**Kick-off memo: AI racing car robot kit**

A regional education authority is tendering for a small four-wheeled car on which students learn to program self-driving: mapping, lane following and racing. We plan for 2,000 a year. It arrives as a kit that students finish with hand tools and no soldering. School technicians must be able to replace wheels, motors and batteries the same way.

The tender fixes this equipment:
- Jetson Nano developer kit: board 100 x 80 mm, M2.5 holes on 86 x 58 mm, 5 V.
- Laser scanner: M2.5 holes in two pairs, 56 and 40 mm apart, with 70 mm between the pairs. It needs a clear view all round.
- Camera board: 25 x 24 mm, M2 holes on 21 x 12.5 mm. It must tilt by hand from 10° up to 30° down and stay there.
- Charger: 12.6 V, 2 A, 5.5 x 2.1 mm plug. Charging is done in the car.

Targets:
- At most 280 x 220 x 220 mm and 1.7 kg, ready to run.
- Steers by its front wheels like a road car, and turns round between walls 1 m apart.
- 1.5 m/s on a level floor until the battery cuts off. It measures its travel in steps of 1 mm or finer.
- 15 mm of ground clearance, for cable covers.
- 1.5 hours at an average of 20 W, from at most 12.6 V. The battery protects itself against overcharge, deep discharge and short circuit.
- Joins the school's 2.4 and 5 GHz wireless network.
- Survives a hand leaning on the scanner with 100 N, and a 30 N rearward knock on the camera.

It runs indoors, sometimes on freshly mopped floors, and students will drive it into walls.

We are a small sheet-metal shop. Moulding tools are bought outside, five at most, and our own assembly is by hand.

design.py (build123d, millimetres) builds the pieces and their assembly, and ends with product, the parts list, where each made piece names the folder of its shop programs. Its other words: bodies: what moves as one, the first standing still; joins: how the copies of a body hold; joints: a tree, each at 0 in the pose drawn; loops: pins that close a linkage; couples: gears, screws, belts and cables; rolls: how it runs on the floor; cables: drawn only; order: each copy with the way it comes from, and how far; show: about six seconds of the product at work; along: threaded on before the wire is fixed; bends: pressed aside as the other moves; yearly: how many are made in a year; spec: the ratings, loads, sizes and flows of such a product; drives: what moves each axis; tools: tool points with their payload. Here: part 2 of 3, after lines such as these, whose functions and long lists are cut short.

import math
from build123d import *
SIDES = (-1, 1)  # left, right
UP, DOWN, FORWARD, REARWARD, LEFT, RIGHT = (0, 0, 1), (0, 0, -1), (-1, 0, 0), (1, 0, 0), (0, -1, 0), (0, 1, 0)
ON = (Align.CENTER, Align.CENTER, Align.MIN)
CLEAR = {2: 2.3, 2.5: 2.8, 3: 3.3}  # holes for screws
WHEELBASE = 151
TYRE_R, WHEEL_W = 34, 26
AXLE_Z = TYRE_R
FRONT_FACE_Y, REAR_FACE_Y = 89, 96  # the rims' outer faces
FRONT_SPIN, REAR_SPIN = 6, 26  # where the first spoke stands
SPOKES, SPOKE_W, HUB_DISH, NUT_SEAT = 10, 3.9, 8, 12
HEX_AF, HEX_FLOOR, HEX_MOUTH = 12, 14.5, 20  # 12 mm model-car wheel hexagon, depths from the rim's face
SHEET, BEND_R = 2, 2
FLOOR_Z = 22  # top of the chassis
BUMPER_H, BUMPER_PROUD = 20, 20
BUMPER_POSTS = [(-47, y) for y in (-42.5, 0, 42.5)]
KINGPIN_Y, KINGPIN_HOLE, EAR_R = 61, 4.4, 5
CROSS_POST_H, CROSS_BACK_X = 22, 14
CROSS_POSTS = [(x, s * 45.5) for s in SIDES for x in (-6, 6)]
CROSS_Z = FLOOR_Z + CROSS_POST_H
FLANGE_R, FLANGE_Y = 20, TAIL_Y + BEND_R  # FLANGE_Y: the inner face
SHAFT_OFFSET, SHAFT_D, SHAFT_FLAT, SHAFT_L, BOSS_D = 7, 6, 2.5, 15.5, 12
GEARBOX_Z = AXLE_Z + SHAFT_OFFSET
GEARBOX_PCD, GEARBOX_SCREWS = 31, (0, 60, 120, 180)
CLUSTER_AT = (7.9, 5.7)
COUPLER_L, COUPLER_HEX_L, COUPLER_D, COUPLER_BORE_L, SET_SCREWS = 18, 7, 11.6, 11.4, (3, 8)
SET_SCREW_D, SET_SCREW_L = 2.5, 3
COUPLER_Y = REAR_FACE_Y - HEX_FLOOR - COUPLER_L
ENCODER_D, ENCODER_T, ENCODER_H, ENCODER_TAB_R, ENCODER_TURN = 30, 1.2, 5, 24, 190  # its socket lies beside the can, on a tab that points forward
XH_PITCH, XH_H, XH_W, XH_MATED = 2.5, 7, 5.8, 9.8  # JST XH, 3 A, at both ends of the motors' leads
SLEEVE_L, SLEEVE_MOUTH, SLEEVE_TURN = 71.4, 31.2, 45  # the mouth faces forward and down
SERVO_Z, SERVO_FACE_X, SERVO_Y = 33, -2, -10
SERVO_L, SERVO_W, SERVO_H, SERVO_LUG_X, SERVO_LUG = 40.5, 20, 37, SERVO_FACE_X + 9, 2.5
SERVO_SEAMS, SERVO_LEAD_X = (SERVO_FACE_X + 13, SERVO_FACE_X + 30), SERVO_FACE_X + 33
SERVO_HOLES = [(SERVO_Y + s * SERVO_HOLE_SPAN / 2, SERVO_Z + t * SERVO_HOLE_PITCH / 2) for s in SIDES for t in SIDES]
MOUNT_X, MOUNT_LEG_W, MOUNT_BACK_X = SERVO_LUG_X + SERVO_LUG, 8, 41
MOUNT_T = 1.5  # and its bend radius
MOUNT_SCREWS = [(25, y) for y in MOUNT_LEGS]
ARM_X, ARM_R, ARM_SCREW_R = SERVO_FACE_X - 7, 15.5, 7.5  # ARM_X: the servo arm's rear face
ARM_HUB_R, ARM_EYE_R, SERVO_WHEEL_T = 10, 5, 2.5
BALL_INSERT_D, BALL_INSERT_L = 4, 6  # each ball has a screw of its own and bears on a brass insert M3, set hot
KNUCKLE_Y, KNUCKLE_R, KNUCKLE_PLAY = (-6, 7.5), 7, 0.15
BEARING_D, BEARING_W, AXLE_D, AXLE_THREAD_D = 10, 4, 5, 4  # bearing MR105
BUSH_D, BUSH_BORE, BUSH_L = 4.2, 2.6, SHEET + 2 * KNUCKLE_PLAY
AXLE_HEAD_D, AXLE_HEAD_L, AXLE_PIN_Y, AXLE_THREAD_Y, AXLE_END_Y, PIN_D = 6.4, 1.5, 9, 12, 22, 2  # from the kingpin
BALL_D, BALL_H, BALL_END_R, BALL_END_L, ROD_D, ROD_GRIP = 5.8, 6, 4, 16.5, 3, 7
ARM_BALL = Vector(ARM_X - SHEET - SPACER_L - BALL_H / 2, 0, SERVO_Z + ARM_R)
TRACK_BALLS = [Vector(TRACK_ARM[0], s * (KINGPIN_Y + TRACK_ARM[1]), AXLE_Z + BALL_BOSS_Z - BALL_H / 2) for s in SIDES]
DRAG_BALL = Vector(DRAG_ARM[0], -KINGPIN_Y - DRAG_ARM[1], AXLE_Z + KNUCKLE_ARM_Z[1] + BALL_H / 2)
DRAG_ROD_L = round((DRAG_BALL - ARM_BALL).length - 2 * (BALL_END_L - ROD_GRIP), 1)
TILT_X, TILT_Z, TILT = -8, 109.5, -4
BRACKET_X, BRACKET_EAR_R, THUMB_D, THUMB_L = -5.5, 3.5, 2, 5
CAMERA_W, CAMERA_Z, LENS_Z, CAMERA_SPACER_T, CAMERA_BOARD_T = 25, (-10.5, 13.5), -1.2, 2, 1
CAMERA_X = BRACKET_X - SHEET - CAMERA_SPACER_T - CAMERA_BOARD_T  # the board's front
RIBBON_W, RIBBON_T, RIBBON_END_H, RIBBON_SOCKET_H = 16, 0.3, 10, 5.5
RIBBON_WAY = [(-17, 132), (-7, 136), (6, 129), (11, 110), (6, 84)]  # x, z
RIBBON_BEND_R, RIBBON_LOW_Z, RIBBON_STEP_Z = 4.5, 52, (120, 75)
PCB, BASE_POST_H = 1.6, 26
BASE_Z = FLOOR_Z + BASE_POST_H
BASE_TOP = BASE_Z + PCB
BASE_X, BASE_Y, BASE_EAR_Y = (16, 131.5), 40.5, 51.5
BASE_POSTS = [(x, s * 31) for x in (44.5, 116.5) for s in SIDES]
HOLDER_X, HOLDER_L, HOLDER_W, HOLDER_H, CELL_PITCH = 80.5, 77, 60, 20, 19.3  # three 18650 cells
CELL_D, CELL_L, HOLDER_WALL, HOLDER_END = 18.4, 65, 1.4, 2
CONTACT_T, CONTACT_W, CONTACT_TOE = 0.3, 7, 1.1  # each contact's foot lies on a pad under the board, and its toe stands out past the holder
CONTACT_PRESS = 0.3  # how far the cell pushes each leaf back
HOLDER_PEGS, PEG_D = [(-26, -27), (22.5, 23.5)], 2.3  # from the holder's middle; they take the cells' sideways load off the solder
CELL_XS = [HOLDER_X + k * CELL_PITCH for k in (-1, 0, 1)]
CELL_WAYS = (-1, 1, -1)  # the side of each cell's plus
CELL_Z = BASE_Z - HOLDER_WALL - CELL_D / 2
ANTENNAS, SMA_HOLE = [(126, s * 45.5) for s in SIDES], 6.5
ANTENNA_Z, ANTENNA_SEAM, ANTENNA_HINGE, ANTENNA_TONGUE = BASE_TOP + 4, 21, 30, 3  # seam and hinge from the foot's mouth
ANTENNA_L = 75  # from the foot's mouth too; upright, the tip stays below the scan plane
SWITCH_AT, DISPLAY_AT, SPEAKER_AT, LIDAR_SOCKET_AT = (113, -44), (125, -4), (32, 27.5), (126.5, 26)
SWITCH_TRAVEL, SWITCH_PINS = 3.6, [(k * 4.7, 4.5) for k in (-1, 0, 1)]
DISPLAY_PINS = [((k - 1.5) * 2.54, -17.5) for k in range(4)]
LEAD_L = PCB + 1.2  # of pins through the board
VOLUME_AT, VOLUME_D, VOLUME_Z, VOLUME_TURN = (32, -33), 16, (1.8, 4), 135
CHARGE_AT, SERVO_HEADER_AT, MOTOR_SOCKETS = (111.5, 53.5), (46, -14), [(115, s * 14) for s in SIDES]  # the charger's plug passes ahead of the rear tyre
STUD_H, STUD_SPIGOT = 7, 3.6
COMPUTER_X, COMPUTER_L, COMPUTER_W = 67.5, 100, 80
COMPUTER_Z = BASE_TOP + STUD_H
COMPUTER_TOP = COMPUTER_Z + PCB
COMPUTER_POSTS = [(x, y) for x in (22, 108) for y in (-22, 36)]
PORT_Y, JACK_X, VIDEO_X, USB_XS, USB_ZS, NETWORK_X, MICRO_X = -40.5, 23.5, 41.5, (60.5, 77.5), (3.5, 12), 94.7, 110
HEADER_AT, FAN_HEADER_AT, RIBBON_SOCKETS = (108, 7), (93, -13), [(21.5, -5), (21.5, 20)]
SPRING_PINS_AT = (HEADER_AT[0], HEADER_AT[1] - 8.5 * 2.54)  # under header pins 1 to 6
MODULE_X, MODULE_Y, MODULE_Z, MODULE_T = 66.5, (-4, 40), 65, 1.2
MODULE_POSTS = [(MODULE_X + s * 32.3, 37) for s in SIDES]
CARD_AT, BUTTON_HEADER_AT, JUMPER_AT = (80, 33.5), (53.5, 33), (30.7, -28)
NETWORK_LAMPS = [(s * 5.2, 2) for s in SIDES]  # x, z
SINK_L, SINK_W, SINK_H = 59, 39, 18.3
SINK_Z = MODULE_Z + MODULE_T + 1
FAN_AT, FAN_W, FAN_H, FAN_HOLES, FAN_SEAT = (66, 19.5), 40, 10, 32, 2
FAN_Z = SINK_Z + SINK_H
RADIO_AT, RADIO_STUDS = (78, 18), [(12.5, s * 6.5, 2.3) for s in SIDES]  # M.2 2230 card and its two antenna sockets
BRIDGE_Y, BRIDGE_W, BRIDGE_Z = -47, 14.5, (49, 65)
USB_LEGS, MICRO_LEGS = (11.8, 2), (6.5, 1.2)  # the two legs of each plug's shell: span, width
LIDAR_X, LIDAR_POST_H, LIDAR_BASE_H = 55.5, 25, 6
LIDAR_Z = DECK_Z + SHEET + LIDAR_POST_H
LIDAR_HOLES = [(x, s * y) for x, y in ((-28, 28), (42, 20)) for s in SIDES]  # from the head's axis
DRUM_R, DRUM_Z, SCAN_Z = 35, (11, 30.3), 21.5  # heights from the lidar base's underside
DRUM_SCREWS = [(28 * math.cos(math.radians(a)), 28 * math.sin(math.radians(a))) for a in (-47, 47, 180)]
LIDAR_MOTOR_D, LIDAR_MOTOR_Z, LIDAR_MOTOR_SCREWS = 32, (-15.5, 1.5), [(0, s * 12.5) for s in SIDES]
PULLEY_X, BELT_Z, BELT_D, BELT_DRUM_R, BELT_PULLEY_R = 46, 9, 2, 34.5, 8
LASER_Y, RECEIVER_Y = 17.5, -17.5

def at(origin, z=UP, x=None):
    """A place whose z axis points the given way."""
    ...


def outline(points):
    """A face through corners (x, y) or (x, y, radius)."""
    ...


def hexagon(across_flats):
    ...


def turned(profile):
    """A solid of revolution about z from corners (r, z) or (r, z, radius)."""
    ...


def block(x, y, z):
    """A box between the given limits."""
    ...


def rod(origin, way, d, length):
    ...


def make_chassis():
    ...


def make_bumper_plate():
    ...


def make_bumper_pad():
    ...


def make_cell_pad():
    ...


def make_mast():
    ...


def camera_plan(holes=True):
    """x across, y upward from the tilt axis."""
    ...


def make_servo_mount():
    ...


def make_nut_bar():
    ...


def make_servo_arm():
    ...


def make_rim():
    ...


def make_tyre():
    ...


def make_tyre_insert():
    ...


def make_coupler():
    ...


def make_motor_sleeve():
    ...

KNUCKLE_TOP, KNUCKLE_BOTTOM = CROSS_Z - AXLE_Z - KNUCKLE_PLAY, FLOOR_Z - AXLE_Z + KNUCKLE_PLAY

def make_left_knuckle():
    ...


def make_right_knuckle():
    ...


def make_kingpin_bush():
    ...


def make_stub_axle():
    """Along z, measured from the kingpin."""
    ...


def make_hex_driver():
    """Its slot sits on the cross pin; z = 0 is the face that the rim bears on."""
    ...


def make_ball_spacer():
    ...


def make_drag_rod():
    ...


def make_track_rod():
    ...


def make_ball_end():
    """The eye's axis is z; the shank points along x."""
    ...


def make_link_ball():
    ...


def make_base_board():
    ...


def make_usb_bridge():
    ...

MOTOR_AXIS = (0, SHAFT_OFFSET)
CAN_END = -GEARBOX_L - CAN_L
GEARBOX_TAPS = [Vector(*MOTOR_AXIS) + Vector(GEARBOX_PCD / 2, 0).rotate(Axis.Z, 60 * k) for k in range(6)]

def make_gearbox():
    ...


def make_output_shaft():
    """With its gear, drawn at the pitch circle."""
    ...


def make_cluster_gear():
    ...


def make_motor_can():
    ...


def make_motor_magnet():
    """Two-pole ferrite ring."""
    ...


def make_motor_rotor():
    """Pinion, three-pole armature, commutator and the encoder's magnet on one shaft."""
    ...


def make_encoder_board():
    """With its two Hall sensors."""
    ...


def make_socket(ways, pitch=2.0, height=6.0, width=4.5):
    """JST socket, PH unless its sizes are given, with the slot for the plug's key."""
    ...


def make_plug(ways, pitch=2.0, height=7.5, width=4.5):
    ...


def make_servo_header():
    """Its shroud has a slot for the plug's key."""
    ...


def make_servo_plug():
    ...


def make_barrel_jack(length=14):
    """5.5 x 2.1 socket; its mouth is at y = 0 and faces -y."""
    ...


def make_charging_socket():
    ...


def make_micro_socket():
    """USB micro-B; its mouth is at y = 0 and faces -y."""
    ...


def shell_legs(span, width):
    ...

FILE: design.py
def make_micro_plug():
    with BuildPart() as plug:
        Box(6.9, 1.8, -BASE_Y - BRIDGE_Y + 4.5, align=ON)
        add(shell_legs(*MICRO_LEGS))
    return plug.part


def make_usb_plug():
    """USB type A, upright on its board."""
    with BuildPart() as plug:
        Box(12.2, 4.7, PORT_Y - BRIDGE_Y + 8.5, align=ON)
        add(block((-5.7, 5.7), (0, 2), (PORT_Y - BRIDGE_Y, 20)), mode=Mode.SUBTRACT)
        add(shell_legs(*USB_LEGS))
    return plug.part


def make_switch():
    """Right-angled slide switch; its knob points to -y."""
    with BuildPart() as switch:
        Box(12.7, 6.6, 6.6, align=ON)
        add(block((-3.8, 3.8), (-3.3, -1.3), (1.3, 5.3)), mode=Mode.SUBTRACT)
        for x, y in SWITCH_PINS:
            add([block((x - 0.6, x + 0.6), (3, y + 0.3), (3, 3.6)), block((x - 0.6, x + 0.6), (y - 0.3, y + 0.3), (-LEAD_L, 3.6))])
    return switch.part


def make_switch_knob():
    with BuildPart() as knob:
        add(block((-3.8, 3.8 - SWITCH_TRAVEL), (-9, -1.3), (1.4, 5.2)))
        with Locations((-1.8, -9, 3.3)), GridLocations(1.2, 0, 3, 1):
            Box(0.5, 0.8, 4, mode=Mode.SUBTRACT)
    return knob.part


def make_display():
    """A 38 x 12 module with its driver's parts behind and its glass in front, on a strip of foam tape."""
    with BuildPart() as display:
        add([block((-5, 5), (-14, 16), (0, 1)), block((-6, 6), (-19, 19), (1, 2)), block((-5.75, 5.75), (-14.5, 15.5), (2, 3.5))])
        with Locations([(x, y, -LEAD_L) for x, y in DISPLAY_PINS]):
            Box(0.64, 0.64, LEAD_L + 2.6, align=ON)
    return display.part


def stop_sector(turn, z):
    return Rot(0, 0, turn - (180 - VOLUME_TURN) / 2) * Pos(0, 0, z[0]) * (Solid.make_cylinder(5, z[1] - z[0], angle=180 - VOLUME_TURN) - Solid.make_cylinder(3.5, z[1] - z[0]))


def make_volume_control():
    """Its track's plate, with the terminals toward +y, the wheel's rivet and its stop."""
    with BuildPart() as control:
        add([rod((0, 0, 0), UP, 12, 1), block((-5, 5), (0, 10), (0, 1)), stop_sector(270, (1, VOLUME_Z[0] - 0.1))])
        add(turned([(0, 0), (1, 0), (1, VOLUME_Z[1] - 0.6), (1.6, VOLUME_Z[1] - 0.6), (1.6, VOLUME_Z[1]), (0, VOLUME_Z[1])]))
    return control.part


def make_volume_wheel():
    (low, high), r = VOLUME_Z, VOLUME_D / 2
    with BuildPart() as wheel:
        add([turned([(1.02, 1), (2.5, 1), (2.5, low), (r, low), (r, high), (2, high), (2, high - 0.6), (1.02, high - 0.6)]), stop_sector(90, (1.1, low))])
        with Locations((0, 0, low)), PolarLocations(r, 36):
            Box(0.5, 0.5, high - low, rotation=(0, 0, 45), align=ON, mode=Mode.SUBTRACT)
    return wheel.part


def make_speaker():
    with BuildPart() as speaker:
        with BuildSketch():
            RectangleRounded(18, 25, 5)
        extrude(amount=7)
        with BuildSketch(Plane.XY.offset(7)):
            RectangleRounded(13, 18, 4)
        extrude(amount=-0.8, mode=Mode.SUBTRACT)
    return speaker.part


def make_spring_pins():
    with BuildPart() as pins:
        Box(5, 7.6, 2.5, align=ON)
        with GridLocations(2.54, 2.54, 2, 3):
            Cylinder(0.7, STUD_H, align=ON)
    return pins.part


def make_cell_holder():
    """Soldered by its floor, z = 0; the cells lie along y."""
    with BuildPart() as holder:
        Box(HOLDER_W, HOLDER_L, HOLDER_H, align=ON)
        with Locations((0, 0, HOLDER_WALL)), GridLocations(CELL_PITCH, 0, 3, 1):
            Box(CELL_D + 0.4, HOLDER_L - 2 * HOLDER_END, HOLDER_H, align=ON, mode=Mode.SUBTRACT)
        with Locations((0, 0, BASE_Z - CELL_Z + 3.8)), GridLocations(CELL_PITCH, 0, 4, 1):
            Cylinder(0.9, 24, rotation=(90, 0, 0))  # lips that the cells snap past
        with Locations([(x, -y, -PCB) for x, y in HOLDER_PEGS]):
            Cylinder(PEG_D / 2, PCB, align=ON)
        with GridLocations(CELL_PITCH, HOLDER_L - 2 * HOLDER_END - CONTACT_T, 3, 2):
            Box(CONTACT_W, CONTACT_T, HOLDER_WALL, align=ON, mode=Mode.SUBTRACT)  # ways for the contacts' tails
        with GridLocations(CELL_PITCH, HOLDER_L, 3, 2):
            Box(CONTACT_W, 2 * HOLDER_END, CONTACT_T, align=ON, mode=Mode.SUBTRACT)
            Box(2, 2, 8, align=ON, mode=Mode.SUBTRACT)
            with GridLocations(9, 0, 2, 1):
                Box(0.8, 0.8, HOLDER_H, align=ON, mode=Mode.SUBTRACT)
        with Locations((0, 0, 16)), GridLocations(CELL_PITCH, HOLDER_L, 3, 2):
            Cylinder(1.2, 2.4, rotation=(90, 0, 0), mode=Mode.SUBTRACT)
    return holder.part


def make_cell_contact():
    """A leaf from the holder's end wall, y = 0, to the cell's end, drawn free."""
    reach, t, toe = (HOLDER_L - CELL_L) / 2 - HOLDER_END + CONTACT_PRESS, CONTACT_T, -HOLDER_END - CONTACT_TOE
    foot = [(0, t - HOLDER_WALL), (toe, t - HOLDER_WALL), (toe, -HOLDER_WALL), (t, -HOLDER_WALL)]
    leaf = [(t, 16.5), (reach - t, 11.5), (reach - t, 6), (reach, 6), (reach, 11.6), (t, 17), (0, 17)]
    with BuildPart() as contact:
        extrude(Plane.YZ * outline(foot + leaf), CONTACT_W / 2, both=True)
    return contact.part


def make_cell():
    with BuildPart() as cell:
        add(turned([(0, 0), (CELL_D / 2 - 0.4, 0), (CELL_D / 2, 0.5), (CELL_D / 2, 63.3), (CELL_D / 2 - 0.4, 63.8), (3.3, 63.8), (3.3, CELL_L), (0, CELL_L)]))
    return cell.part


def make_antenna_socket():
    """SMA bulkhead socket, 1/4-36; its shoulder is at z = 0."""
    with BuildPart() as socket:
        extrude(hexagon(8), -2)
        add(turned([(0, -8), (1.2, -8), (1.2, -4.5), (2.4, -4.5), (2.4, 0), (3.175, 0), (3.175, 9), (0, 9)]))
    return socket.part


def make_antenna_plug():
    """The radio card's end of an antenna lead; the lead leaves along x."""
    with BuildPart() as plug:
        add([rod((0, 0, 0.2), UP, 2.8, 1.9), rod((0, 0, 1.3), REARWARD, 1.5, 4)])
        add(rod((0, 0, 0), UP, 2, 1.5), mode=Mode.SUBTRACT)
    return plug.part


def make_antenna_nut():
    with BuildPart() as nut:
        extrude(hexagon(8), 3)
        Cylinder(4.9, 0.7, align=ON)
        Hole(3.175)
    return nut.part


def make_antenna_foot():
    """The knurled plug, with the tongue and pin that the rod folds on."""
    half = ANTENNA_TONGUE / 2
    with BuildPart() as foot:
        add(turned([(3.175, 0), (4.4, 0), (4.9, 0.8), (4.9, 7), (4.5, 7.4), (4.5, ANTENNA_SEAM - 0.1), (0, ANTENNA_SEAM - 0.1), (0, 5.5), (3.175, 5.5)]))
        with Locations((0, 0, 0.8)), PolarLocations(4.9, 16):
            Box(0.6, 0.7, 6.2, align=ON, mode=Mode.SUBTRACT)
        add([block((-half, half), (-half, half), (ANTENNA_SEAM - 1, ANTENNA_HINGE)), rod((0, -half, ANTENNA_HINGE), RIGHT, ANTENNA_TONGUE, ANTENNA_TONGUE), rod((0, -3.8, ANTENNA_HINGE), RIGHT, 1.5, 7.6)])
    return foot.part


def make_antenna():
    """The rod; it folds toward its slot."""
    half, skirt = ANTENNA_TONGUE / 2 + 0.02, ANTENNA_HINGE - ANTENNA_SEAM
    with BuildPart() as antenna:
        add(turned([(0, ANTENNA_SEAM - 1), (4.5, ANTENNA_SEAM - 1), (4.6, 41.3), (4.3, 41.3), (4.3, 41.7), (4.6, 41.7), (3.6, ANTENNA_L, 2.4), (0, ANTENNA_L)]))
        add(block((-6, 6), (-6, 6), (0, ANTENNA_HINGE - 2)) - rod((0, -7, ANTENNA_HINGE), RIGHT, 2 * skirt, 14), mode=Mode.SUBTRACT)
        add([block((-half, 6), (-half, half), (0, ANTENNA_HINGE + half)), rod((0, -3.85, ANTENNA_HINGE), RIGHT, 1.54, 7.7)], mode=Mode.SUBTRACT)
    return antenna.part


# ---------------------------------------------------------------- servo: origin on its shaft at x = 0

def make_servo():
    y, z = (SERVO_Y - SERVO_L / 2, SERVO_Y + SERVO_L / 2), (-SERVO_W / 2, SERVO_W / 2)
    with BuildPart() as servo:
        add(block((SERVO_FACE_X, SERVO_FACE_X + SERVO_H), y, z))
        fillet(servo.edges().filter_by(Axis.X), 1)
        for x in SERVO_SEAMS:
            with BuildSketch(Plane((x, SERVO_Y, 0), x_dir=RIGHT, z_dir=REARWARD)):
                Rectangle(SERVO_L, SERVO_W)
                RectangleRounded(SERVO_L - 0.6, SERVO_W - 0.6, 0.7, mode=Mode.SUBTRACT)
            extrude(amount=0.3, mode=Mode.SUBTRACT)
        add(block((SERVO_LUG_X, MOUNT_X), (SERVO_Y - 27, SERVO_Y + 27), (-9.3, 9.3)))
        add([rod((SERVO_FACE_X, 0, 0), FORWARD, 19, 1.2), rod((SERVO_FACE_X, 0, 0), FORWARD, 11, 2.5), block((SERVO_FACE_X - 1.2, SERVO_FACE_X), (-24, 0), (-8, 8))])
        add([rod((SERVO_LUG_X, hy, hz - SERVO_Z), REARWARD, 4, SERVO_LUG) for hy, hz in SERVO_HOLES], mode=Mode.SUBTRACT)
        add(rod((SERVO_FACE_X - 2.5, 0, 0), REARWARD, 6.04, 8), mode=Mode.SUBTRACT)
        add(block((SERVO_LEAD_X - 2, SERVO_LEAD_X + 2), (y[1] - 1, y[1] + 2), (-3, 3)))  # the lead's grommet
    return servo.part


def spline():
    return outline([((2.95 if k % 2 else 2.65) * math.cos(k * math.pi / 25), (2.95 if k % 2 else 2.65) * math.sin(k * math.pi / 25)) for k in range(50)])


def make_servo_shaft():
    """Along z from its tip, z = 0."""
    with BuildPart() as shaft:
        extrude(spline(), -3.3)
        add(rod((0, 0, -3.3), DOWN, 6, 8.1))
        add(rod((0, 0, 0), DOWN, 3, 6.5), mode=Mode.SUBTRACT)
    return shaft.part


def make_servo_wheel():
    """z = 0 is the face that carries the arm."""
    with BuildPart() as wheel:
        add(turned([(1.6, 0), (10.3, 0), (10.3, -SERVO_WHEEL_T), (4.25, -SERVO_WHEEL_T), (4.25, -4), (1.6, -4)]))
        extrude(Pos(0, 0, -1) * spline(), -3, mode=Mode.SUBTRACT)
        with PolarLocations(ARM_SCREW_R, 4):
            Hole(1.05)
    return wheel.part


# ---------------------------------------------------------------- computer

def make_carrier_board():
    with BuildPart() as board:
        with BuildSketch():
            with Locations((COMPUTER_X, 0)):
                RectangleRounded(COMPUTER_L, COMPUTER_W, 1)
            with Locations(COMPUTER_POSTS):
                Circle(1.4, mode=Mode.SUBTRACT)
        extrude(amount=PCB)
    return board.part


def usb_insulator():
    """The block behind a tongue, which the shell is folded round."""
    return block((-6.6, 6.6), (9, 16), (-2.8, 2.8))


def make_usb_socket():
    """Two type A mouths; they are at y = 0 and face -y."""
    with BuildPart() as socket:
        add(block((-7.1, 7.1), (0, 17), (0, 15.6)))
        fillet(socket.edges().filter_by(Axis.Y), 0.6)
        add([Pos(0, 0, z) * part for z in USB_ZS for part in (block((-6.1, 6.1), (0, 9), (-2.35, 2.35)), usb_insulator())], mode=Mode.SUBTRACT)
    return socket.part


def make_usb_tongue():
    with BuildPart() as tongue:
        add([block((-5.5, 5.5), (0.3, 9), (0.1, 1.9)), usb_insulator()])
    return tongue.part


VIDEO_MOUTHS = [[(-7, 6), (-7, 3), (-5.2, 1.4), (5.2, 1.4), (7, 3), (7, 6)], [(-7.9, 17), (-7.9, 13.6), (-6.6, 12.3), (7.9, 12.3), (7.9, 17)]]  # HDMI, DisplayPort


def make_video_socket():
    with BuildPart() as socket:
        add(block((-8.5, 8.5), (0, 17), (0, 17.8)))
        fillet(socket.edges().filter_by(Axis.Y), 0.8)
        for mouth in VIDEO_MOUTHS:
            extrude(Plane.XZ * outline(mouth), 8, dir=RIGHT, mode=Mode.SUBTRACT)
    return socket.part


def make_video_insert(k):
    """The insulator at the back of a mouth, with its tongue."""
    top = VIDEO_MOUTHS[k][0][1]
    with BuildPart() as insert:
        extrude(Plane.XZ.offset(-2.5) * outline(VIDEO_MOUTHS[k]), 5.5, dir=RIGHT)
        add(block((-5.5, 5.5), (0.6, 2.5), (top - 2.9, top - 1.6)))
    return insert.part


def make_network_socket():
    with BuildPart() as socket:
        add(block((-8, 8), (0, 21), (0, 13.5)))
        add(block((-6.8, 6.8), (0, 15), (0.6, 11.8)), mode=Mode.SUBTRACT)
    return socket.part


def make_network_insert():
    """RJ45 mouth."""
    with BuildPart() as insert:
        add(block((-6.8, 6.8), (0.2, 15), (0.6, 11.8)))
        add([block((-5.9, 5.9), (0, 14), (4, 11.2)), block((-3, 3), (0, 14), (1.4, 4))], mode=Mode.SUBTRACT)
        add([Pos(x, 0, z) * make_network_lamp() for x, z in NETWORK_LAMPS], mode=Mode.SUBTRACT)
    return insert.part


def make_network_lamp():
    with BuildPart() as lamp:
        add(block((-1.2, 1.2), (0, 3), (-0.8, 0.8)))
    return lamp.part


def make_button_header():
    """Twelve right-angled pins that point to +y."""
    with BuildPart() as header:
        Box(12 * 2.54, 2.5, 2.5, align=ON)
        with Locations((0, 3.5, 1.3)), GridLocations(2.54, 0, 12, 1):
            Box(0.64, 6, 0.64)
    return header.part


def make_power_jumper():
    """On its two pins, with a grip; it chooses the barrel socket as the computer's own inlet."""
    with BuildPart() as jumper:
        add([block((-1.25, 1.25), (-2.5, 2.5), (0, 8.5)), block((-0.5, 0.5), (-2.5, 2.5), (8.5, 13.5))])
        with Locations((0, 0, 11)):
            Box(2, 2, 3, mode=Mode.SUBTRACT)
    return jumper.part


def make_header_pins():
    with BuildPart() as pins:
        Box(3.4, 49.2, 0.3, align=ON)
        with GridLocations(2.54, 2.54, 2, 20):
            Box(0.64, 0.64, 8.5, align=ON)
    return pins.part


def make_header_base():
    with BuildPart() as base:
        Box(5, 50.8, 2.5, align=ON)
        add(make_header_pins(), mode=Mode.SUBTRACT)
    return base.part


def make_ribbon_socket():
    """15 ways at 1 mm."""
    with BuildPart() as socket:
        Box(2.6, 21, RIBBON_SOCKET_H, align=ON)
        add([make_ribbon_end(), make_ribbon_latch()], mode=Mode.SUBTRACT)
    return socket.part


def make_ribbon_latch():
    with BuildPart() as latch:
        add(block((-1.9, 1.3), (-11.3, 11.3), (RIBBON_SOCKET_H, RIBBON_SOCKET_H + 1.2)))
        with Locations([(0, s * 9.2, RIBBON_SOCKET_H - 3) for s in SIDES]):
            Box(1.2, 1.2, 3, align=ON)  # legs in the socket
        add(make_ribbon_end(), mode=Mode.SUBTRACT)
    return latch.part


def make_ribbon_end():
    with BuildPart() as end:
        add(block((-RIBBON_T / 2, RIBBON_T / 2), (-RIBBON_W / 2, RIBBON_W / 2), (2, RIBBON_END_H)))
    return end.part


def make_ribbon():
    """The flat cable between its stiffened ends: over the mast, down behind it and up to the computer."""
    start, end = (CAMERA_SOCKET * Pos(0, 0, RIBBON_END_H)).position, Vector(*RIBBON_SOCKETS[0], COMPUTER_TOP + RIBBON_END_H)
    fall_x, rise_x, loop_z = end.X - 4 * RIBBON_BEND_R, end.X - 2 * RIBBON_BEND_R, RIBBON_LOW_Z + RIBBON_BEND_R
    with BuildPart() as ribbon:
        with BuildSketch(Plane.XZ.offset(-RIBBON_W)):
            with BuildLine():
                Spline((start.X, start.Z), *RIBBON_WAY, (fall_x, loop_z), tangents=((CAMERA.z_axis.direction.X, CAMERA.z_axis.direction.Z), (0, -1)), tangent_scalars=(1, 1))
                TangentArc((fall_x, loop_z), (rise_x, loop_z), tangent=(0, -1))
                Line((rise_x, loop_z), (rise_x, end.Z))
                TangentArc((rise_x, end.Z), (end.X, end.Z), tangent=(0, 1))
            trace(line_width=RIBBON_T)
        extrude(amount=2 * RIBBON_W, dir=LEFT)
        with BuildSketch(Plane.YZ.offset(start.X - RIBBON_BEND_R)):  # behind the mast it steps aside to the computer's socket
            with BuildLine():
                top, bottom = RIBBON_STEP_Z
                for y in (-RIBBON_W / 2, RIBBON_W / 2):
                    Polyline((0, 2 * top), (y, 2 * top), (y, top))
                    Spline((y, top), (end.Y + y, bottom), tangents=((0, -1), (0, -1)), tangent_scalars=(1, 1))
                    Polyline((end.Y + y, bottom), (end.Y + y, 0), (end.Y, 0))
            make_face()
        extrude(amount=end.X - start.X + 2 * RIBBON_BEND_R, dir=REARWARD, mode=Mode.INTERSECT)
    return ribbon.part


def make_module_socket():
    """260-way edge socket."""
    with BuildPart() as socket:
        add(block((-36, 36), (-5, 2), (0, 9.2)))
        add(block((-34.8, 34.8), (0, 2), (MODULE_Z - COMPUTER_TOP, MODULE_Z - COMPUTER_TOP + MODULE_T)), mode=Mode.SUBTRACT)
    return socket.part


def make_module():
    """With the processor under the heat sink."""
    with BuildPart() as module:
        add([block((-34.8, 34.8), MODULE_Y, (0, MODULE_T)), block((-12, 12), (8, 31), (MODULE_T, MODULE_T + 1))])
        with Locations([(x - MODULE_X, y) for x, y in MODULE_POSTS] + [(FAN_AT[0] - MODULE_X + x, FAN_AT[1] + y) for x, y in SINK_SCREWS]):
            Hole(1.1)
        with Locations((CARD_AT[0] - MODULE_X, CARD_AT[1])):
            add(block((-6.2, 6.2), (-8, 3), (-1.9, 0)))
            add(make_memory_card(), mode=Mode.SUBTRACT)
    return module.part


def make_memory_card():
    """microSD, 11 x 15, in its socket under the module."""
    with BuildPart() as card:
        with BuildSketch(Plane.XY.offset(-1.5)):
            RectangleRounded(11, 15, 0.8)
        extrude(amount=0.8)
    return card.part


def make_module_post():
    with BuildPart() as post:
        height = MODULE_Z - COMPUTER_TOP
        add(turned([(0, 0), (2, 0), (2, height), (1, height), (1, height - 5), (0, height - 5)]))
    return post.part


SINK_SCREWS = [(s * 24, t * 14) for s in SIDES for t in SIDES]  # from the sink's middle
FAN_SCREWS = [(s * FAN_HOLES / 2, FAN_HOLES / 2) for s in SIDES]


def make_heat_sink():
    with BuildPart() as sink:
        with BuildSketch(Plane.YZ):
            for y, lean in ((0, 0), (2.6, 8), (5, 18), (7.4, 28), (9.8, 42), (12.5, 55), (15, 68)):
                for s in SIDES:
                    with Locations(Location((s * y, 2), -s * lean)):
                        Rectangle(1, 24, align=(Align.CENTER, Align.MIN))
            Rectangle(SINK_W, 3, align=(Align.CENTER, Align.MIN))
            with GridLocations(FAN_HOLES, 0, 2, 1), Locations((0, SINK_H - 2.5)):
                Rectangle(6, 5)
            Rectangle(SINK_W, SINK_H, align=(Align.CENTER, Align.MIN), mode=Mode.INTERSECT)
        extrude(amount=SINK_L / 2, both=True)
        add([rod((x, y, 0), DOWN, 4.5, 1) for x, y in SINK_SCREWS])
        add([rod((x, y, SINK_H), DOWN, 2.5, 5) for x, y in FAN_SCREWS] + [rod((x, y, -1), UP, 2, 3.6) for x, y in SINK_SCREWS], mode=Mode.SUBTRACT)
    return sink.part


def make_radio_card():
    """With its edge socket."""
    with BuildPart() as card:
        add([block((-15, 15), (-11, 11), (1.5, 2.3)), block((-9, 10), (-9.5, 9.5), (2.3, 3.8)), block((-18, -12), (-11, 11), (0, 3.5)), rod((14, 0, 0), UP, 4.5, 3.4)])
        add([rod(p, UP, 2, 1.5) for p in RADIO_STUDS])
    return card.part


def make_fan_frame():
    with BuildPart() as frame:
        with BuildSketch():
            RectangleRounded(FAN_W, FAN_W, 3)
            Circle(19, mode=Mode.SUBTRACT)
            with GridLocations(FAN_HOLES, FAN_HOLES, 2, 2):
                Circle(1.6, mode=Mode.SUBTRACT)
        extrude(amount=FAN_H)
        with Locations((0, 0, FAN_H)), GridLocations(FAN_HOLES, FAN_HOLES, 2, 2):
            Hole(2.7, FAN_SEAT)
        add(block((-12, -7.5), (FAN_W / 2 - 1.2, FAN_W / 2), (0, FAN_H)), mode=Mode.SUBTRACT)  # the lead's channel
        with PolarLocations(14, 4, 20):
            Box(11, 2, 1.2, align=ON)
        add(turned([(0, 0), (11, 0), (11, 1.2), (9, 1.2), (9, 7), (1.02, 7), (1.02, 1.5), (0, 1.5)]))  # the motor's stator
    return frame.part


def make_fan_rotor():
    with BuildPart() as rotor:
        with Locations((0, 0, 5.8)), PolarLocations(14.2, 9):
            Box(7.4, 7.5, 0.7, rotation=(48, 0, 0))
        add(turned([(0, 1.6), (1, 1.6), (1, 7.1), (9.5, 7.1), (9.5, 1.8), (11.5, 1.8), (11.5, FAN_H, 1), (2, FAN_H), (2, FAN_H - 0.4), (0, FAN_H - 0.4)]))
    return rotor.part


# ---------------------------------------------------------------- camera: origin on the tilt axis

def make_camera_board():
    with BuildPart() as board:
        extrude(Plane.YZ.offset(CAMERA_X) * camera_plan(), CAMERA_BOARD_T, dir=REARWARD)
    return board.part


def make_lens_holder():
    """Along z from the board; M12 lens mount."""
    with BuildPart() as holder:
        Box(14, 14, 3.5, align=ON)
        add(turned([(0, 0), (6.9, 0), (6.9, 8.5), (6, 8.5), (6, 10.5), (7, 10.8), (7, 14.2, 0.4), (5.6, 14.2), (4, 13.2), (4, 12), (0, 12)]))
    return holder.part


def make_lens():
    with BuildPart() as lens:
        with BuildSketch(Plane.XZ):
            with BuildLine():
                Polyline((0, 14.8), (0, 12), (4, 12), (4, 13.3))
                TangentArc((0, 14.8), (4, 13.3), tangent=(1, 0))
            make_face()
        revolve(axis=Axis.Z)
    return lens.part


def make_thumb_screw():
    with BuildPart() as screw:
        add(turned([(0, -THUMB_L), (0.8, -THUMB_L), (THUMB_D / 2, 0.2 - THUMB_L), (THUMB_D / 2, 0), (2.75, 0), (2.75, 4.6), (2.35, 5), (0, 5)]))
        with Locations((0, 0, 0.8)), PolarLocations(2.8, 16):
            Box(0.45, 0.45, 4.2, rotation=(0, 0, 45), align=ON, mode=Mode.SUBTRACT)
    return screw.part


# ---------------------------------------------------------------- lidar: origin on the head's axis, at the base's underside

def make_lidar_base():
    with BuildPart() as base:
        with BuildSketch():
            with BuildLine():
                ThreePointArc((-35.3, 0), (-34.4, 15), (-31.6, 29.5))
                ThreePointArc((-31.6, 29.5), (-30.5, 31.3), (-28.6, 32.2))
                ThreePointArc((-28.6, 32.2), (5, 35.5), (44, 25))
                ThreePointArc((44, 25), (56.8, 14.5), (61.8, 0))
                mirror(about=Plane.XZ)
            make_face()
        extrude(amount=LIDAR_BASE_H)
        add(turned([(0, -5), (26, -5), (30, 0), (0, 0)]))
        add(turned([(0, -5), (17.5, -5), (17.5, -1.5), (18.5, -1.5), (18.5, LIDAR_BASE_H), (0, LIDAR_BASE_H)]), mode=Mode.SUBTRACT)  # bearing seat
        add(turned([(21, 1.5), (32, 1.5), (32, LIDAR_BASE_H), (21, LIDAR_BASE_H)]), mode=Mode.SUBTRACT)  # well for the encoder ring
        with Locations((0, 0, LIDAR_BASE_H)):
            with Locations(LIDAR_HOLES):
                CounterBoreHole(CLEAR[2.5] / 2, 2.7, 2.4)
            with Locations((PULLEY_X, 0)):
                Hole(3)
                with Locations(LIDAR_MOTOR_SCREWS):
                    CounterBoreHole(1.1, 2.1, 1.8)
        add(rod((PULLEY_X, 0, 0), UP, LIDAR_MOTOR_D + 0.6, LIDAR_MOTOR_Z[1]), mode=Mode.SUBTRACT)
    return base.part


def make_lidar_board():
    """Carries the fixed power coil and the optical link's receiver."""
    with BuildPart() as board:
        with BuildSketch(Plane.XY.offset(-5)):
            with Locations((5.5, 0)):
                RectangleRounded(45, 56, 3)
        extrude(amount=-1.4)
        add(rod((0, 0, -5), UP, 3, 4))
    return board.part


def make_lidar_coil(outer, inner, z):
    with BuildPart() as coil:
        add(turned([(inner, z[0]), (outer, z[0]), (outer, z[1]), (inner, z[1])]))
    return coil.part


def belt_groove(pitch_r):
    r = BELT_D / 2
    return turned([(pitch_r - r, BELT_Z - r, 0.8), (pitch_r + BELT_D, BELT_Z - r - 0.5), (pitch_r + BELT_D, BELT_Z + r + 0.5), (pitch_r - r, BELT_Z + r, 0.8)])


def make_lidar_turntable():
    """Belt groove outside; spigot and toothed encoder ring beneath."""
    low, high = LIDAR_BASE_H + 0.7, DRUM_Z[0]
    with BuildPart() as table:
        add(turned([(11, -1.5), (12.5, -1.5), (12.5, 5.5), (14, 5.5), (14, low), (26, low), (26, 3), (27.2, 3), (27.2, low), (DRUM_R - 0.3, low), (DRUM_R - 0.3, high), (11, high)]))
        add(belt_groove(BELT_DRUM_R), mode=Mode.SUBTRACT)
        with PolarLocations(26.6, 15):
            Box(2, 4, 6, align=ON, mode=Mode.SUBTRACT)
        with Locations([(x, y, high) for x, y in DRUM_SCREWS]):
            Hole(0.9, 3.8)
    return table.part


def make_lidar_cover():
    low, high = DRUM_Z
    with BuildPart() as cover:
        add(turned([(DRUM_R - 1.5, low), (DRUM_R, low), (DRUM_R, high, 0.8), (15.2, high), (15.2, high - 0.3), (14.7, high - 0.3), (14.7, high), (0, high), (0, high - 1.5), (DRUM_R - 1.5, high - 1.5)]))
        add([rod((x, y, low), UP, 7, high - low - 1) for x, y in DRUM_SCREWS])
        with Locations([(x, y, high) for x, y in DRUM_SCREWS]):
            CounterBoreHole(1.2, 2.4, high - low - 3)
        with BuildSketch(Plane.YZ.offset(-20)):
            with Locations((RECEIVER_Y, SCAN_Z)):
                Circle(7.8)
                Rectangle(16, 9.6, mode=Mode.INTERSECT)
            with Locations((LASER_Y, SCAN_Z)):
                Circle(4)
        extrude(amount=-16, mode=Mode.SUBTRACT)
    return cover.part


def make_lidar_optics():
    """The laser's tube and the receiver's lens on one bench."""
    with BuildPart() as optics:
        add([block((-16, -4), (-24, 23), (DRUM_Z[0], SCAN_Z + 5.5)), rod((-16, LASER_Y, SCAN_Z), FORWARD, 9, 8), block((-20, -16), (-24.5, -9), (SCAN_Z - 5.5, SCAN_Z + 5.5)), rod((-20, RECEIVER_Y, SCAN_Z), FORWARD, 9, 3)])
        add([rod((-24, LASER_Y, SCAN_Z), REARWARD, 4, 4), rod((-23, RECEIVER_Y, SCAN_Z), REARWARD, 6.5, 1.5)], mode=Mode.SUBTRACT)
    return optics.part


def make_lidar_sensor_board():
    with BuildPart() as board:
        add([block((-4, -2.8), (-26, 26), (DRUM_Z[0], SCAN_Z + 6)), block((-2.8, -1.6), (-5, 5), (15, 25))])
    return board.part


def make_lidar_motor():
    (low, high), r = LIDAR_MOTOR_Z, LIDAR_MOTOR_D / 2
    with BuildPart() as motor:
        seam = [(r, low + 1), (r - 0.3, low + 1), (r - 0.3, low + 1.3), (r, low + 1.3)]  # of the end cap
        add(turned([(0, low), (r, low, 0.6), *seam, (r, high, 0.6), (3, high), (3, high + 2), (1.02, high + 2), (1.02, -12), (0, -12)]))
        add([rod((x, y, high), DOWN, 2, 4) for x, y in LIDAR_MOTOR_SCREWS], mode=Mode.SUBTRACT)
        add(block((-2, 2), (-14, -9), (low - 2, low)))  # terminals
    return motor.part


def make_lidar_pulley():
    """On the motor's shaft."""
    low, high = LIDAR_BASE_H + 0.7, DRUM_Z[0] + 0.3
    with BuildPart() as pulley:
        add(turned([(0, -11.9), (1, -11.9), (1, low), (9, low), (9, high), (6.5, high), (6.5, high - 2), (2.6, high - 2), (2.6, high), (0, high)]))
        with Locations((0, 0, high - 2)), PolarLocations(4.5, 4):
            Box(4.4, 1, 1.4, align=ON)
        add(belt_groove(BELT_PULLEY_R), mode=Mode.SUBTRACT)
    return pulley.part


def make_lidar_belt():
    turn = math.acos((BELT_DRUM_R - BELT_PULLEY_R) / PULLEY_X)
    a, b = (BELT_DRUM_R * math.cos(turn), BELT_DRUM_R * math.sin(turn)), (PULLEY_X + BELT_PULLEY_R * math.cos(turn), BELT_PULLEY_R * math.sin(turn))
    with BuildPart() as belt:
        with BuildLine() as run:
            Line(a, b)
            ThreePointArc(b, (PULLEY_X + BELT_PULLEY_R, 0), (b[0], -b[1]))
            Line((b[0], -b[1]), (a[0], -a[1]))
            ThreePointArc((a[0], -a[1]), (-BELT_DRUM_R, 0), a)
        with BuildSketch(Plane(a, z_dir=Vector(b) - Vector(a))):
            Circle(BELT_D / 2 - 0.02)
        sweep(path=run.line)
    return belt.part


# ---------------------------------------------------------------- standard parts

def make_screw(d, length, head=None):
    """Pan head with a cross recess: ISO 7045, or a tapping screw if its head's sizes are given."""
    across, high = head or {2: (4, 1.6), 2.5: (5, 2.1), 3: (5.6, 2.4), 4: (8, 3.1)}[d]
    tip = [(0.1 * d, -length), (d / 2, 0.8 * d - length)] if head else [(0.38 * d, -length), (d / 2, 0.12 * d - length)]
    with BuildPart() as screw:
        add(turned([(0, -length), *tip, (d / 2, 0), (across / 2, 0), (across / 2, 0.45 * high), (0.29 * across, high), (0, high)]))
        with Locations((0, 0, 0.4 * high)), PolarLocations(0, 2, 0, 180):
            Box(0.5 * across, 0.13 * across, high, align=ON, mode=Mode.SUBTRACT)
    return screw.part


def make_arm_screw():
    """M2 with a wafer head, which the track rod passes."""
    with BuildPart() as screw:
        add(turned([(0, -6), (0.8, -6), (1, -5.8), (1, 0), (2, 0), (2, 0.6, 0.3), (0, 0.6)]))
        with Locations((0, 0, -0.2)), PolarLocations(0, 2, 0, 180):
            Box(1.6, 0.4, 1, align=ON, mode=Mode.SUBTRACT)
    return screw.part


def make_set_screw():
    with BuildPart() as screw:
        add(turned([(0, -SET_SCREW_L), (0.75, -SET_SCREW_L), (SET_SCREW_D / 2, 0.5 - SET_SCREW_L), (SET_SCREW_D / 2, 0), (0, 0)]))
        extrude(hexagon(1.3), -1.2, mode=Mode.SUBTRACT)
    return screw.part


def make_nut(d, across_flats, height, collar=0):
    with BuildPart() as nut:
        extrude(hexagon(across_flats), height)
        if collar:
            add(turned([(0, height), (0.47 * across_flats, height), (0.4 * across_flats, height + collar), (0, height + collar)]))
        Hole(d / 2)
    return nut.part


def post_thread(length):
    return min(8, length / 2)


def make_post(d, length, stud=0):
    """Hexagon standoff, tapped at both ends, or with a stud below."""
    with BuildPart() as post:
        extrude(hexagon(4.7), length)
        add(rod((0, 0, length), DOWN, d, post_thread(length)), mode=Mode.SUBTRACT)
        add(rod((0, 0, 0), DOWN, d, stud) if stud else rod((0, 0, 0), UP, d, post_thread(length)), mode=Mode.ADD if stud else Mode.SUBTRACT)
    return post.part


def make_ball_insert():
    with BuildPart() as insert:
        add(rod((0, 0, 0), DOWN, BALL_INSERT_D, BALL_INSERT_L))
        Hole(1.5)
    return insert.part


def make_solder_stud():
    with BuildPart() as stud:
        add(turned([(1.25, -1.4), (STUD_SPIGOT / 2, -1.4), (STUD_SPIGOT / 2, 0), (2.6, 0), (2.6, STUD_H), (1.25, STUD_H)]))
    return stud.part


def make_ring(bore, outside, width):
    """A bearing's inner or outer ring, or a washer."""
    with BuildPart() as ring:
        Cylinder(outside / 2, width, align=ON)
        Hole(bore / 2)
    return ring.part


def ball_row(play=0.0):
    return Pos(0, 0, BEARING_W / 2) * Solid.make_torus((AXLE_D + BEARING_D) / 4, 0.8 + play)

def make_bearing_outer_ring():
    with BuildPart() as ring:
        add(make_ring(6.9, BEARING_D, BEARING_W))
        add(ball_row(0.02), mode=Mode.SUBTRACT)
    return ring.part


def make_bearing_inner_ring():
    """With its balls, drawn as one row"""
    with BuildPart() as ring:
        add([make_ring(AXLE_D, 6.8, BEARING_W), ball_row()])
    return ring.part


def make_cross_pin():
    with BuildPart() as pin:
        Cylinder(PIN_D / 2, 10, align=ON)
        chamfer(pin.edges().filter_by(GeomType.CIRCLE), 0.2)
    return pin.part


# ---------------------------------------------------------------- places

def outward(x, y, s, spin=0.0, z=AXLE_Z):
    """On an axle: z points out of the car on side s; x is turned by spin from rearward toward up."""
    return at((x, s * y, z), (0, s, 0), (math.cos(math.radians(spin)), 0, math.sin(math.radians(spin))))


def ball_end_place(ball, other, axis):
    """The shank points at the other ball; the eye lies as nearly square to axis as it can."""
    along = (other - ball).normalized()
    return at(ball, Vector(axis) - along * along.dot(Vector(axis)), along)


WHEELS = [outward(x, y, s, spin) for x, y, spin in ((0, FRONT_FACE_Y, FRONT_SPIN), (WHEELBASE, REAR_FACE_Y, REAR_SPIN)) for s in SIDES]
STUB_AXLES = [outward(0, KINGPIN_Y, s, FRONT_SPIN) * Rot(0, 0, 90) for s in SIDES]
BEARINGS = [outward(0, KINGPIN_Y + y, s) for s in SIDES for y in (KNUCKLE_Y[0], KNUCKLE_Y[1] - BEARING_W)]
GEAR_MOTORS = [at((WHEELBASE, s * FLANGE_Y, AXLE_Z), (0, s, 0), (-s, 0, 0)) for s in SIDES]
MOTORS = [place * Pos(MOTOR_AXIS) for place in GEAR_MOTORS]
ENCODERS = [outward(WHEELBASE, FLANGE_Y, s, ENCODER_TURN, GEARBOX_Z) for s in SIDES]
ENCODER_SOCKETS = [place * at((ENCODER_TAB_R - XH_H, 0, CAN_END + XH_W / 2), REARWARD, UP) for place in ENCODERS]
COUPLERS = [outward(WHEELBASE, COUPLER_Y, s, REAR_SPIN) for s in SIDES]
SLEEVE_WAY = Vector(math.cos(math.radians(SLEEVE_TURN)), 0, math.sin(math.radians(SLEEVE_TURN)))
SERVO_ARM = at((ARM_X, 0, SERVO_Z), FORWARD, LEFT)
BALL_SEATS = [at(DRAG_BALL, UP, REARWARD) * Pos(0, 0, -BALL_H / 2), *(at(p, DOWN, REARWARD) * Pos(0, 0, -BALL_H / 2) for p in TRACK_BALLS)]  # on the knuckles; z points at the ball
BALL_ENDS = [ball_end_place(ARM_BALL, DRAG_BALL, FORWARD), ball_end_place(DRAG_BALL, ARM_BALL, UP), ball_end_place(*TRACK_BALLS, UP), ball_end_place(*TRACK_BALLS[::-1], UP)]
CAMERA = Pos(TILT_X, 0, TILT_Z) * Rot(0, TILT, 0)
CAMERA_SOCKET = CAMERA * Pos(CAMERA_X - 1.3, 0, 6.8)
LIDAR = Pos(LIDAR_X, 0, LIDAR_Z)
LIDAR_POSTS = [(LIDAR_X + x, y) for x, y in LIDAR_HOLES]
LIDAR_LEAD_SOCKET, LIDAR_MOTOR_SOCKET = LIDAR * at((19, 18, -6.4), DOWN, FORWARD), LIDAR * at((22, -19, -6.4), DOWN, REARWARD)
BRIDGE = at((USB_XS[1], BRIDGE_Y - PCB, BRIDGE_Z[0]), RIGHT, FORWARD)
on_base = lambda place: Pos(*place, BASE_TOP)
under_base = lambda place: at((*place, BASE_Z), DOWN, REARWARD)
on_computer = lambda x, y=PORT_Y, z=0: Pos(x, y, COMPUTER_TOP + z)
above = lambda places, z: [Pos(*p, z) for p in places]
below = lambda places, z: [at((*p, z), DOWN, REARWARD) for p in places]
ANTENNA_PLUGS = [on_computer(*RADIO_AT) * Pos(p) for p in RADIO_STUDS]
UNDERSIDE_Z = FLOOR_Z - SHEET

if __name__ == "__main__":
    m3x5, m3x8, m25x8 = make_screw(3, 5), make_screw(3, 8), make_screw(2.5, 8)
    m2_nut, m3_locknut = make_nut(2, 4, 1.6), make_nut(3, 5.5, 2.4, 1.6)
    rim, tyre, tyre_insert = make_rim(), make_tyre(), make_tyre_insert()
    tapping_22, tapping_25 = make_screw(2.2, 6.5, (4.2, 1.8)), make_screw(2.5, 8, (4.8, 2.1))
    copies = lambda places, piece: [place * piece for place in places]
    kingpins = [at((0, s * KINGPIN_Y, AXLE_Z + z), way, REARWARD) for s in SIDES for z, way in ((KNUCKLE_BOTTOM, DOWN), (KNUCKLE_TOP, UP))]
    xh_socket, xh_plug, m2x4 = make_socket(6, XH_PITCH, XH_H, XH_W), make_plug(6, XH_PITCH, XH_MATED, XH_W), make_screw(2, 4)
    ball_screws, ball_screw = [place * Pos(0, 0, BALL_H) for place in BALL_SEATS], make_screw(3, BALL_H + BALL_INSERT_L)
    assembly = Compound(children=[
        Pos(0, 0, UNDERSIDE_Z) * make_chassis(),  # Chassis-1
        Pos(0, 0, UNDERSIDE_Z) * make_bumper_pad(),  # Bumper pad-1
        Pos(0, 0, FLOOR_Z + BUMPER_H) * make_bumper_plate(),  # Bumper plate-1
        *copies(above(BUMPER_POSTS, FLOOR_Z), make_post(3, BUMPER_H)),  # Bumper post
        *copies(below(BUMPER_POSTS, UNDERSIDE_Z) + above(BUMPER_POSTS, FLOOR_Z + BUMPER_H + SHEET), m3x8),  # Bumper screw
        Pos(0, 0, CROSS_Z) * make_mast(),  # Mast-1
        *copies(above(CROSS_POSTS, FLOOR_Z), make_post(3, CROSS_POST_H)),  # Cross post
        *copies(below(CROSS_POSTS, UNDERSIDE_Z) + above(CROSS_POSTS, CROSS_Z + SHEET), m3x8),  # Cross screw

        *copies(GEAR_MOTORS, make_gearbox()),  # Gearbox
        *copies([outward(WHEELBASE, FLANGE_Y, s, REAR_SPIN) for s in SIDES], make_output_shaft()),  # Output shaft
        *copies([place * Pos(CLUSTER_AT) for place in GEAR_MOTORS], make_cluster_gear()),  # Cluster gear
        *copies(MOTORS, make_motor_can()),  # Motor can
        *copies(MOTORS, make_motor_magnet()),  # Motor magnet
        *copies(MOTORS, make_motor_rotor()),  # Motor rotor
        *copies(ENCODERS, make_encoder_board()),  # Encoder board
        *copies(ENCODER_SOCKETS, xh_socket),  # Encoder socket
        *copies(ENCODER_SOCKETS, xh_plug),  # Encoder plug
        *copies([place * Pos(p + Vector(0, 0, SHEET)) for place in GEAR_MOTORS for p in GEARBOX_TAPS[:len(GEARBOX_SCREWS)]], m3x5),  # Motor screw
        at((WHEELBASE, -SLEEVE_L / 2, GEARBOX_Z), RIGHT, -SLEEVE_WAY) * make_motor_sleeve(),  # Motor sleeve-1
        *copies(COUPLERS, make_coupler()),  # Coupler
        *copies([place * at((0, SHAFT_FLAT + SET_SCREW_L, z), RIGHT) for place in COUPLERS for z in SET_SCREWS], make_set_screw()),  # Set screw

        *copies(WHEELS, rim),  # Rim
        *copies(WHEELS, tyre),  # Tyre
        *copies([place * Pos(0, 0, -WHEEL_W / 2) for place in WHEELS], tyre_insert),  # Tyre insert
        *copies([place * Pos(0, 0, -NUT_SEAT) for place in WHEELS[:2]], make_nut(4, 7, 3.2, 1.8)),  # Wheel nut
        *copies([place * Pos(0, 0, -NUT_SEAT) for place in WHEELS[2:]], make_screw(4, 8)),  # Wheel screw

        Pos(0, -KINGPIN_Y, AXLE_Z) * make_left_knuckle(),  # Left knuckle-1
        Pos(0, KINGPIN_Y, AXLE_Z) * make_right_knuckle(),  # Right knuckle-1
        *copies(kingpins, make_kingpin_bush()),  # Kingpin bush
        *copies([place * Pos(0, 0, BUSH_L) for place in kingpins], tapping_25),  # Kingpin screw
        *copies(BEARINGS, make_bearing_outer_ring()),  # Bearing outer ring
        *copies(BEARINGS, make_bearing_inner_ring()),  # Bearing inner ring
        *copies(STUB_AXLES, make_stub_axle()),  # Stub axle
        *copies([place * at((-5, 0, AXLE_PIN_Y), REARWARD) for place in STUB_AXLES], make_cross_pin()),  # Cross pin
        *copies([place * Pos(0, 0, -HEX_FLOOR) for place in WHEELS[:2]], make_hex_driver()),  # Hex driver

        Pos(0, 0, FLOOR_Z) * make_servo_mount(),  # Servo mount-1
        *copies(below(MOUNT_SCREWS, UNDERSIDE_Z), m3x8),  # Mount screw
        *copies(above(MOUNT_SCREWS, FLOOR_Z + MOUNT_T), m3_locknut),  # Mount nut
        Pos(0, 0, SERVO_Z) * make_servo(),  # Servo-1
        *copies([at((SERVO_LUG_X, y, z), FORWARD) for y, z in SERVO_HOLES], m3x8),  # Servo screw
        *copies([at((MOUNT_X + MOUNT_T, y, SERVO_Z), REARWARD, UP) for y, _ in SERVO_HOLES[::2]], make_nut_bar()),  # Nut bar
        SERVO_ARM * Pos(0, 0, -1) * make_servo_shaft(),  # Servo shaft-1
        SERVO_ARM * make_servo_wheel(),  # Servo wheel-1
        SERVO_ARM * make_servo_arm(),  # Servo arm-1
        SERVO_ARM * Pos(0, 0, SHEET) * m3x8,  # Spline screw-1
        *copies([SERVO_ARM * Pos(s * ARM_SCREW_R, 0, SHEET) for s in SIDES], make_arm_screw()),  # Arm screw
        *copies([SERVO_ARM * at((s * ARM_SCREW_R, 0, -SERVO_WHEEL_T), DOWN, RIGHT) for s in SIDES], m2_nut),  # Arm nut
        SERVO_ARM * Pos(0, ARM_R, SHEET) * make_ball_spacer(),  # Ball spacer-1
        *copies(BALL_ENDS, make_ball_end()),  # Ball end
        *copies([at(ARM_BALL, FORWARD), Pos(DRAG_BALL), *map(Pos, TRACK_BALLS)], make_link_ball()),  # Link ball
        at((ARM_BALL + DRAG_BALL) / 2, DRAG_BALL - ARM_BALL) * Pos(0, 0, -DRAG_ROD_L / 2) * make_drag_rod(),  # Drag rod-1
        at(TRACK_BALLS[0], RIGHT) * Pos(0, 0, BALL_END_L - ROD_GRIP) * make_track_rod(),  # Track rod-1
        at(ARM_BALL, FORWARD) * Pos(0, 0, BALL_H / 2) * make_screw(3, 16),  # Arm ball screw-1
        at((ARM_X, 0, ARM_BALL.Z), REARWARD, RIGHT) * m3_locknut,  # Ball nut-1
        *copies(BALL_SEATS, make_ball_insert()),  # Ball insert
        *copies(ball_screws[:2], ball_screw),  # Left ball screw
        ball_screws[2] * ball_screw,  # Right ball screw-1

        Pos(0, 0, FLOOR_Z) * make_cell_pad(),  # Cell pad-1
        *copies(above(BASE_POSTS, FLOOR_Z), make_post(3, BASE_POST_H)),  # Base post
        *copies(below(BASE_POSTS, UNDERSIDE_Z) + above(BASE_POSTS, BASE_TOP), m3x8),  # Base screw
        Pos(0, 0, BASE_Z) * make_base_board(),  # Base board-1
        under_base((HOLDER_X, 0)) * make_cell_holder(),  # Cell holder-1
        *copies([at((x, s * (HOLDER_L / 2 - HOLDER_END), BASE_Z - HOLDER_WALL), DOWN, (s, 0, 0)) for x in CELL_XS for s in SIDES], make_cell_contact()),  # Cell contact
        *copies([at((x, -s * CELL_L / 2, CELL_Z), (0, s, 0)) for x, s in zip(CELL_XS, CELL_WAYS)], make_cell()),  # Cell
        *copies([at((*SWITCH_AT, BASE_Z), DOWN, FORWARD)], make_switch()),  # Main switch
        *copies([at((*SWITCH_AT, BASE_Z), DOWN, FORWARD)], make_switch_knob()),  # Switch knob
        under_base(CHARGE_AT) * make_charging_socket(),  # Charging socket-1
        under_base(SERVO_HEADER_AT) * make_servo_header(),  # Servo header-1
        under_base(SERVO_HEADER_AT) * make_servo_plug(),  # Servo plug-1
        *copies(map(under_base, MOTOR_SOCKETS), xh_socket),  # Motor socket
        *copies(map(under_base, MOTOR_SOCKETS), xh_plug),  # Motor plug
        on_base(LIDAR_SOCKET_AT) * make_socket(6),  # Lidar socket-1
        *copies([on_base(LIDAR_SOCKET_AT), LIDAR_LEAD_SOCKET], make_plug(6)),  # Six-way plug
        on_base(VOLUME_AT) * make_volume_control(),  # Volume control-1
        on_base(VOLUME_AT) * make_volume_wheel(),  # Volume wheel-1
        on_base(DISPLAY_AT) * make_display(),  # Display-1
        under_base(SPEAKER_AT) * make_speaker(),  # Speaker-1
        on_base(SPRING_PINS_AT) * make_spring_pins(),  # Spring pins-1
        on_base((USB_XS[1], -BASE_Y)) * make_micro_socket(),  # Bridge socket-1
        *copies(above(COMPUTER_POSTS, BASE_TOP), make_solder_stud()),  # Solder stud
        *copies(above(ANTENNAS, BASE_Z), make_antenna_socket()),  # Antenna socket
        *copies(above(ANTENNAS, BASE_TOP), make_antenna_nut()),  # Antenna nut
        *copies(above(ANTENNAS, ANTENNA_Z), make_antenna_foot()),  # Antenna foot
        *copies(above(ANTENNAS, ANTENNA_Z), make_antenna()),  # Antenna

        Pos(0, 0, COMPUTER_Z) * make_carrier_board(),  # Carrier board-1
        on_computer(JACK_X) * make_barrel_jack(),  # Power socket-1
        on_computer(VIDEO_X) * make_video_socket(),  # Video socket-1
        on_computer(VIDEO_X) * make_video_insert(0),  # HDMI insert-1
        on_computer(VIDEO_X) * make_video_insert(1),  # DisplayPort insert-1
        *copies(map(on_computer, USB_XS), make_usb_socket()),  # USB socket
        *copies([on_computer(x, z=z) for x in USB_XS for z in USB_ZS], make_usb_tongue()),  # USB tongue
        on_computer(NETWORK_X) * make_network_socket(),  # Network socket-1
        on_computer(NETWORK_X) * make_network_insert(),  # Network insert-1
        *copies([on_computer(NETWORK_X + x, z=z) for x, z in NETWORK_LAMPS], make_network_lamp()),  # Network lamp
        on_computer(*BUTTON_HEADER_AT) * make_button_header(),  # Button header-1
        on_computer(*JUMPER_AT) * make_power_jumper(),  # Power jumper-1
        on_computer(MICRO_X) * make_micro_socket(),  # Micro socket-1
        on_computer(*HEADER_AT) * make_header_pins(),  # Header pins-1
        on_computer(*HEADER_AT) * make_header_base(),  # Header base-1
        *copies([on_computer(*p) for p in RIBBON_SOCKETS], make_ribbon_socket()),  # Ribbon socket
        *copies([on_computer(*p) for p in RIBBON_SOCKETS], make_ribbon_latch()),  # Ribbon latch
        on_computer(*FAN_HEADER_AT) * Rot(0, 0, 90) * make_socket(4, 2.54, 8),  # Fan socket-1
        on_computer(*FAN_HEADER_AT) * Rot(0, 0, 90) * make_plug(4, 2.54, 13),  # Fan plug-1
        on_computer(MODULE_X, MODULE_Y[0]) * make_module_socket(),  # Module socket-1
        Pos(MODULE_X, 0, MODULE_Z) * make_module(),  # Module-1
        *copies(above(MODULE_POSTS, COMPUTER_TOP), make_module_post()),  # Module post
        *copies(above(MODULE_POSTS, MODULE_Z + MODULE_T), m2x4),  # Module screw
        Pos(*CARD_AT, MODULE_Z) * make_memory_card(),  # Memory card-1
        Pos(*FAN_AT, SINK_Z) * make_heat_sink(),  # Heat sink-1
        *copies(below([(FAN_AT[0] + x, FAN_AT[1] + y) for x, y in SINK_SCREWS], MODULE_Z), m2x4),  # Sink screw
        on_computer(*RADIO_AT) * make_radio_card(),  # Radio card-1
        *copies(ANTENNA_PLUGS, make_antenna_plug()),  # Antenna plug
        Pos(*FAN_AT, FAN_Z) * make_fan_frame(),  # Fan frame-1
        Pos(*FAN_AT, FAN_Z) * make_fan_rotor(),  # Fan rotor-1
        *copies([Pos(*FAN_AT, FAN_Z + FAN_H - FAN_SEAT) * Pos(p) for p in FAN_SCREWS], make_screw(2.5, 12)),  # Fan screw
        BRIDGE * make_usb_bridge(),  # USB bridge-1
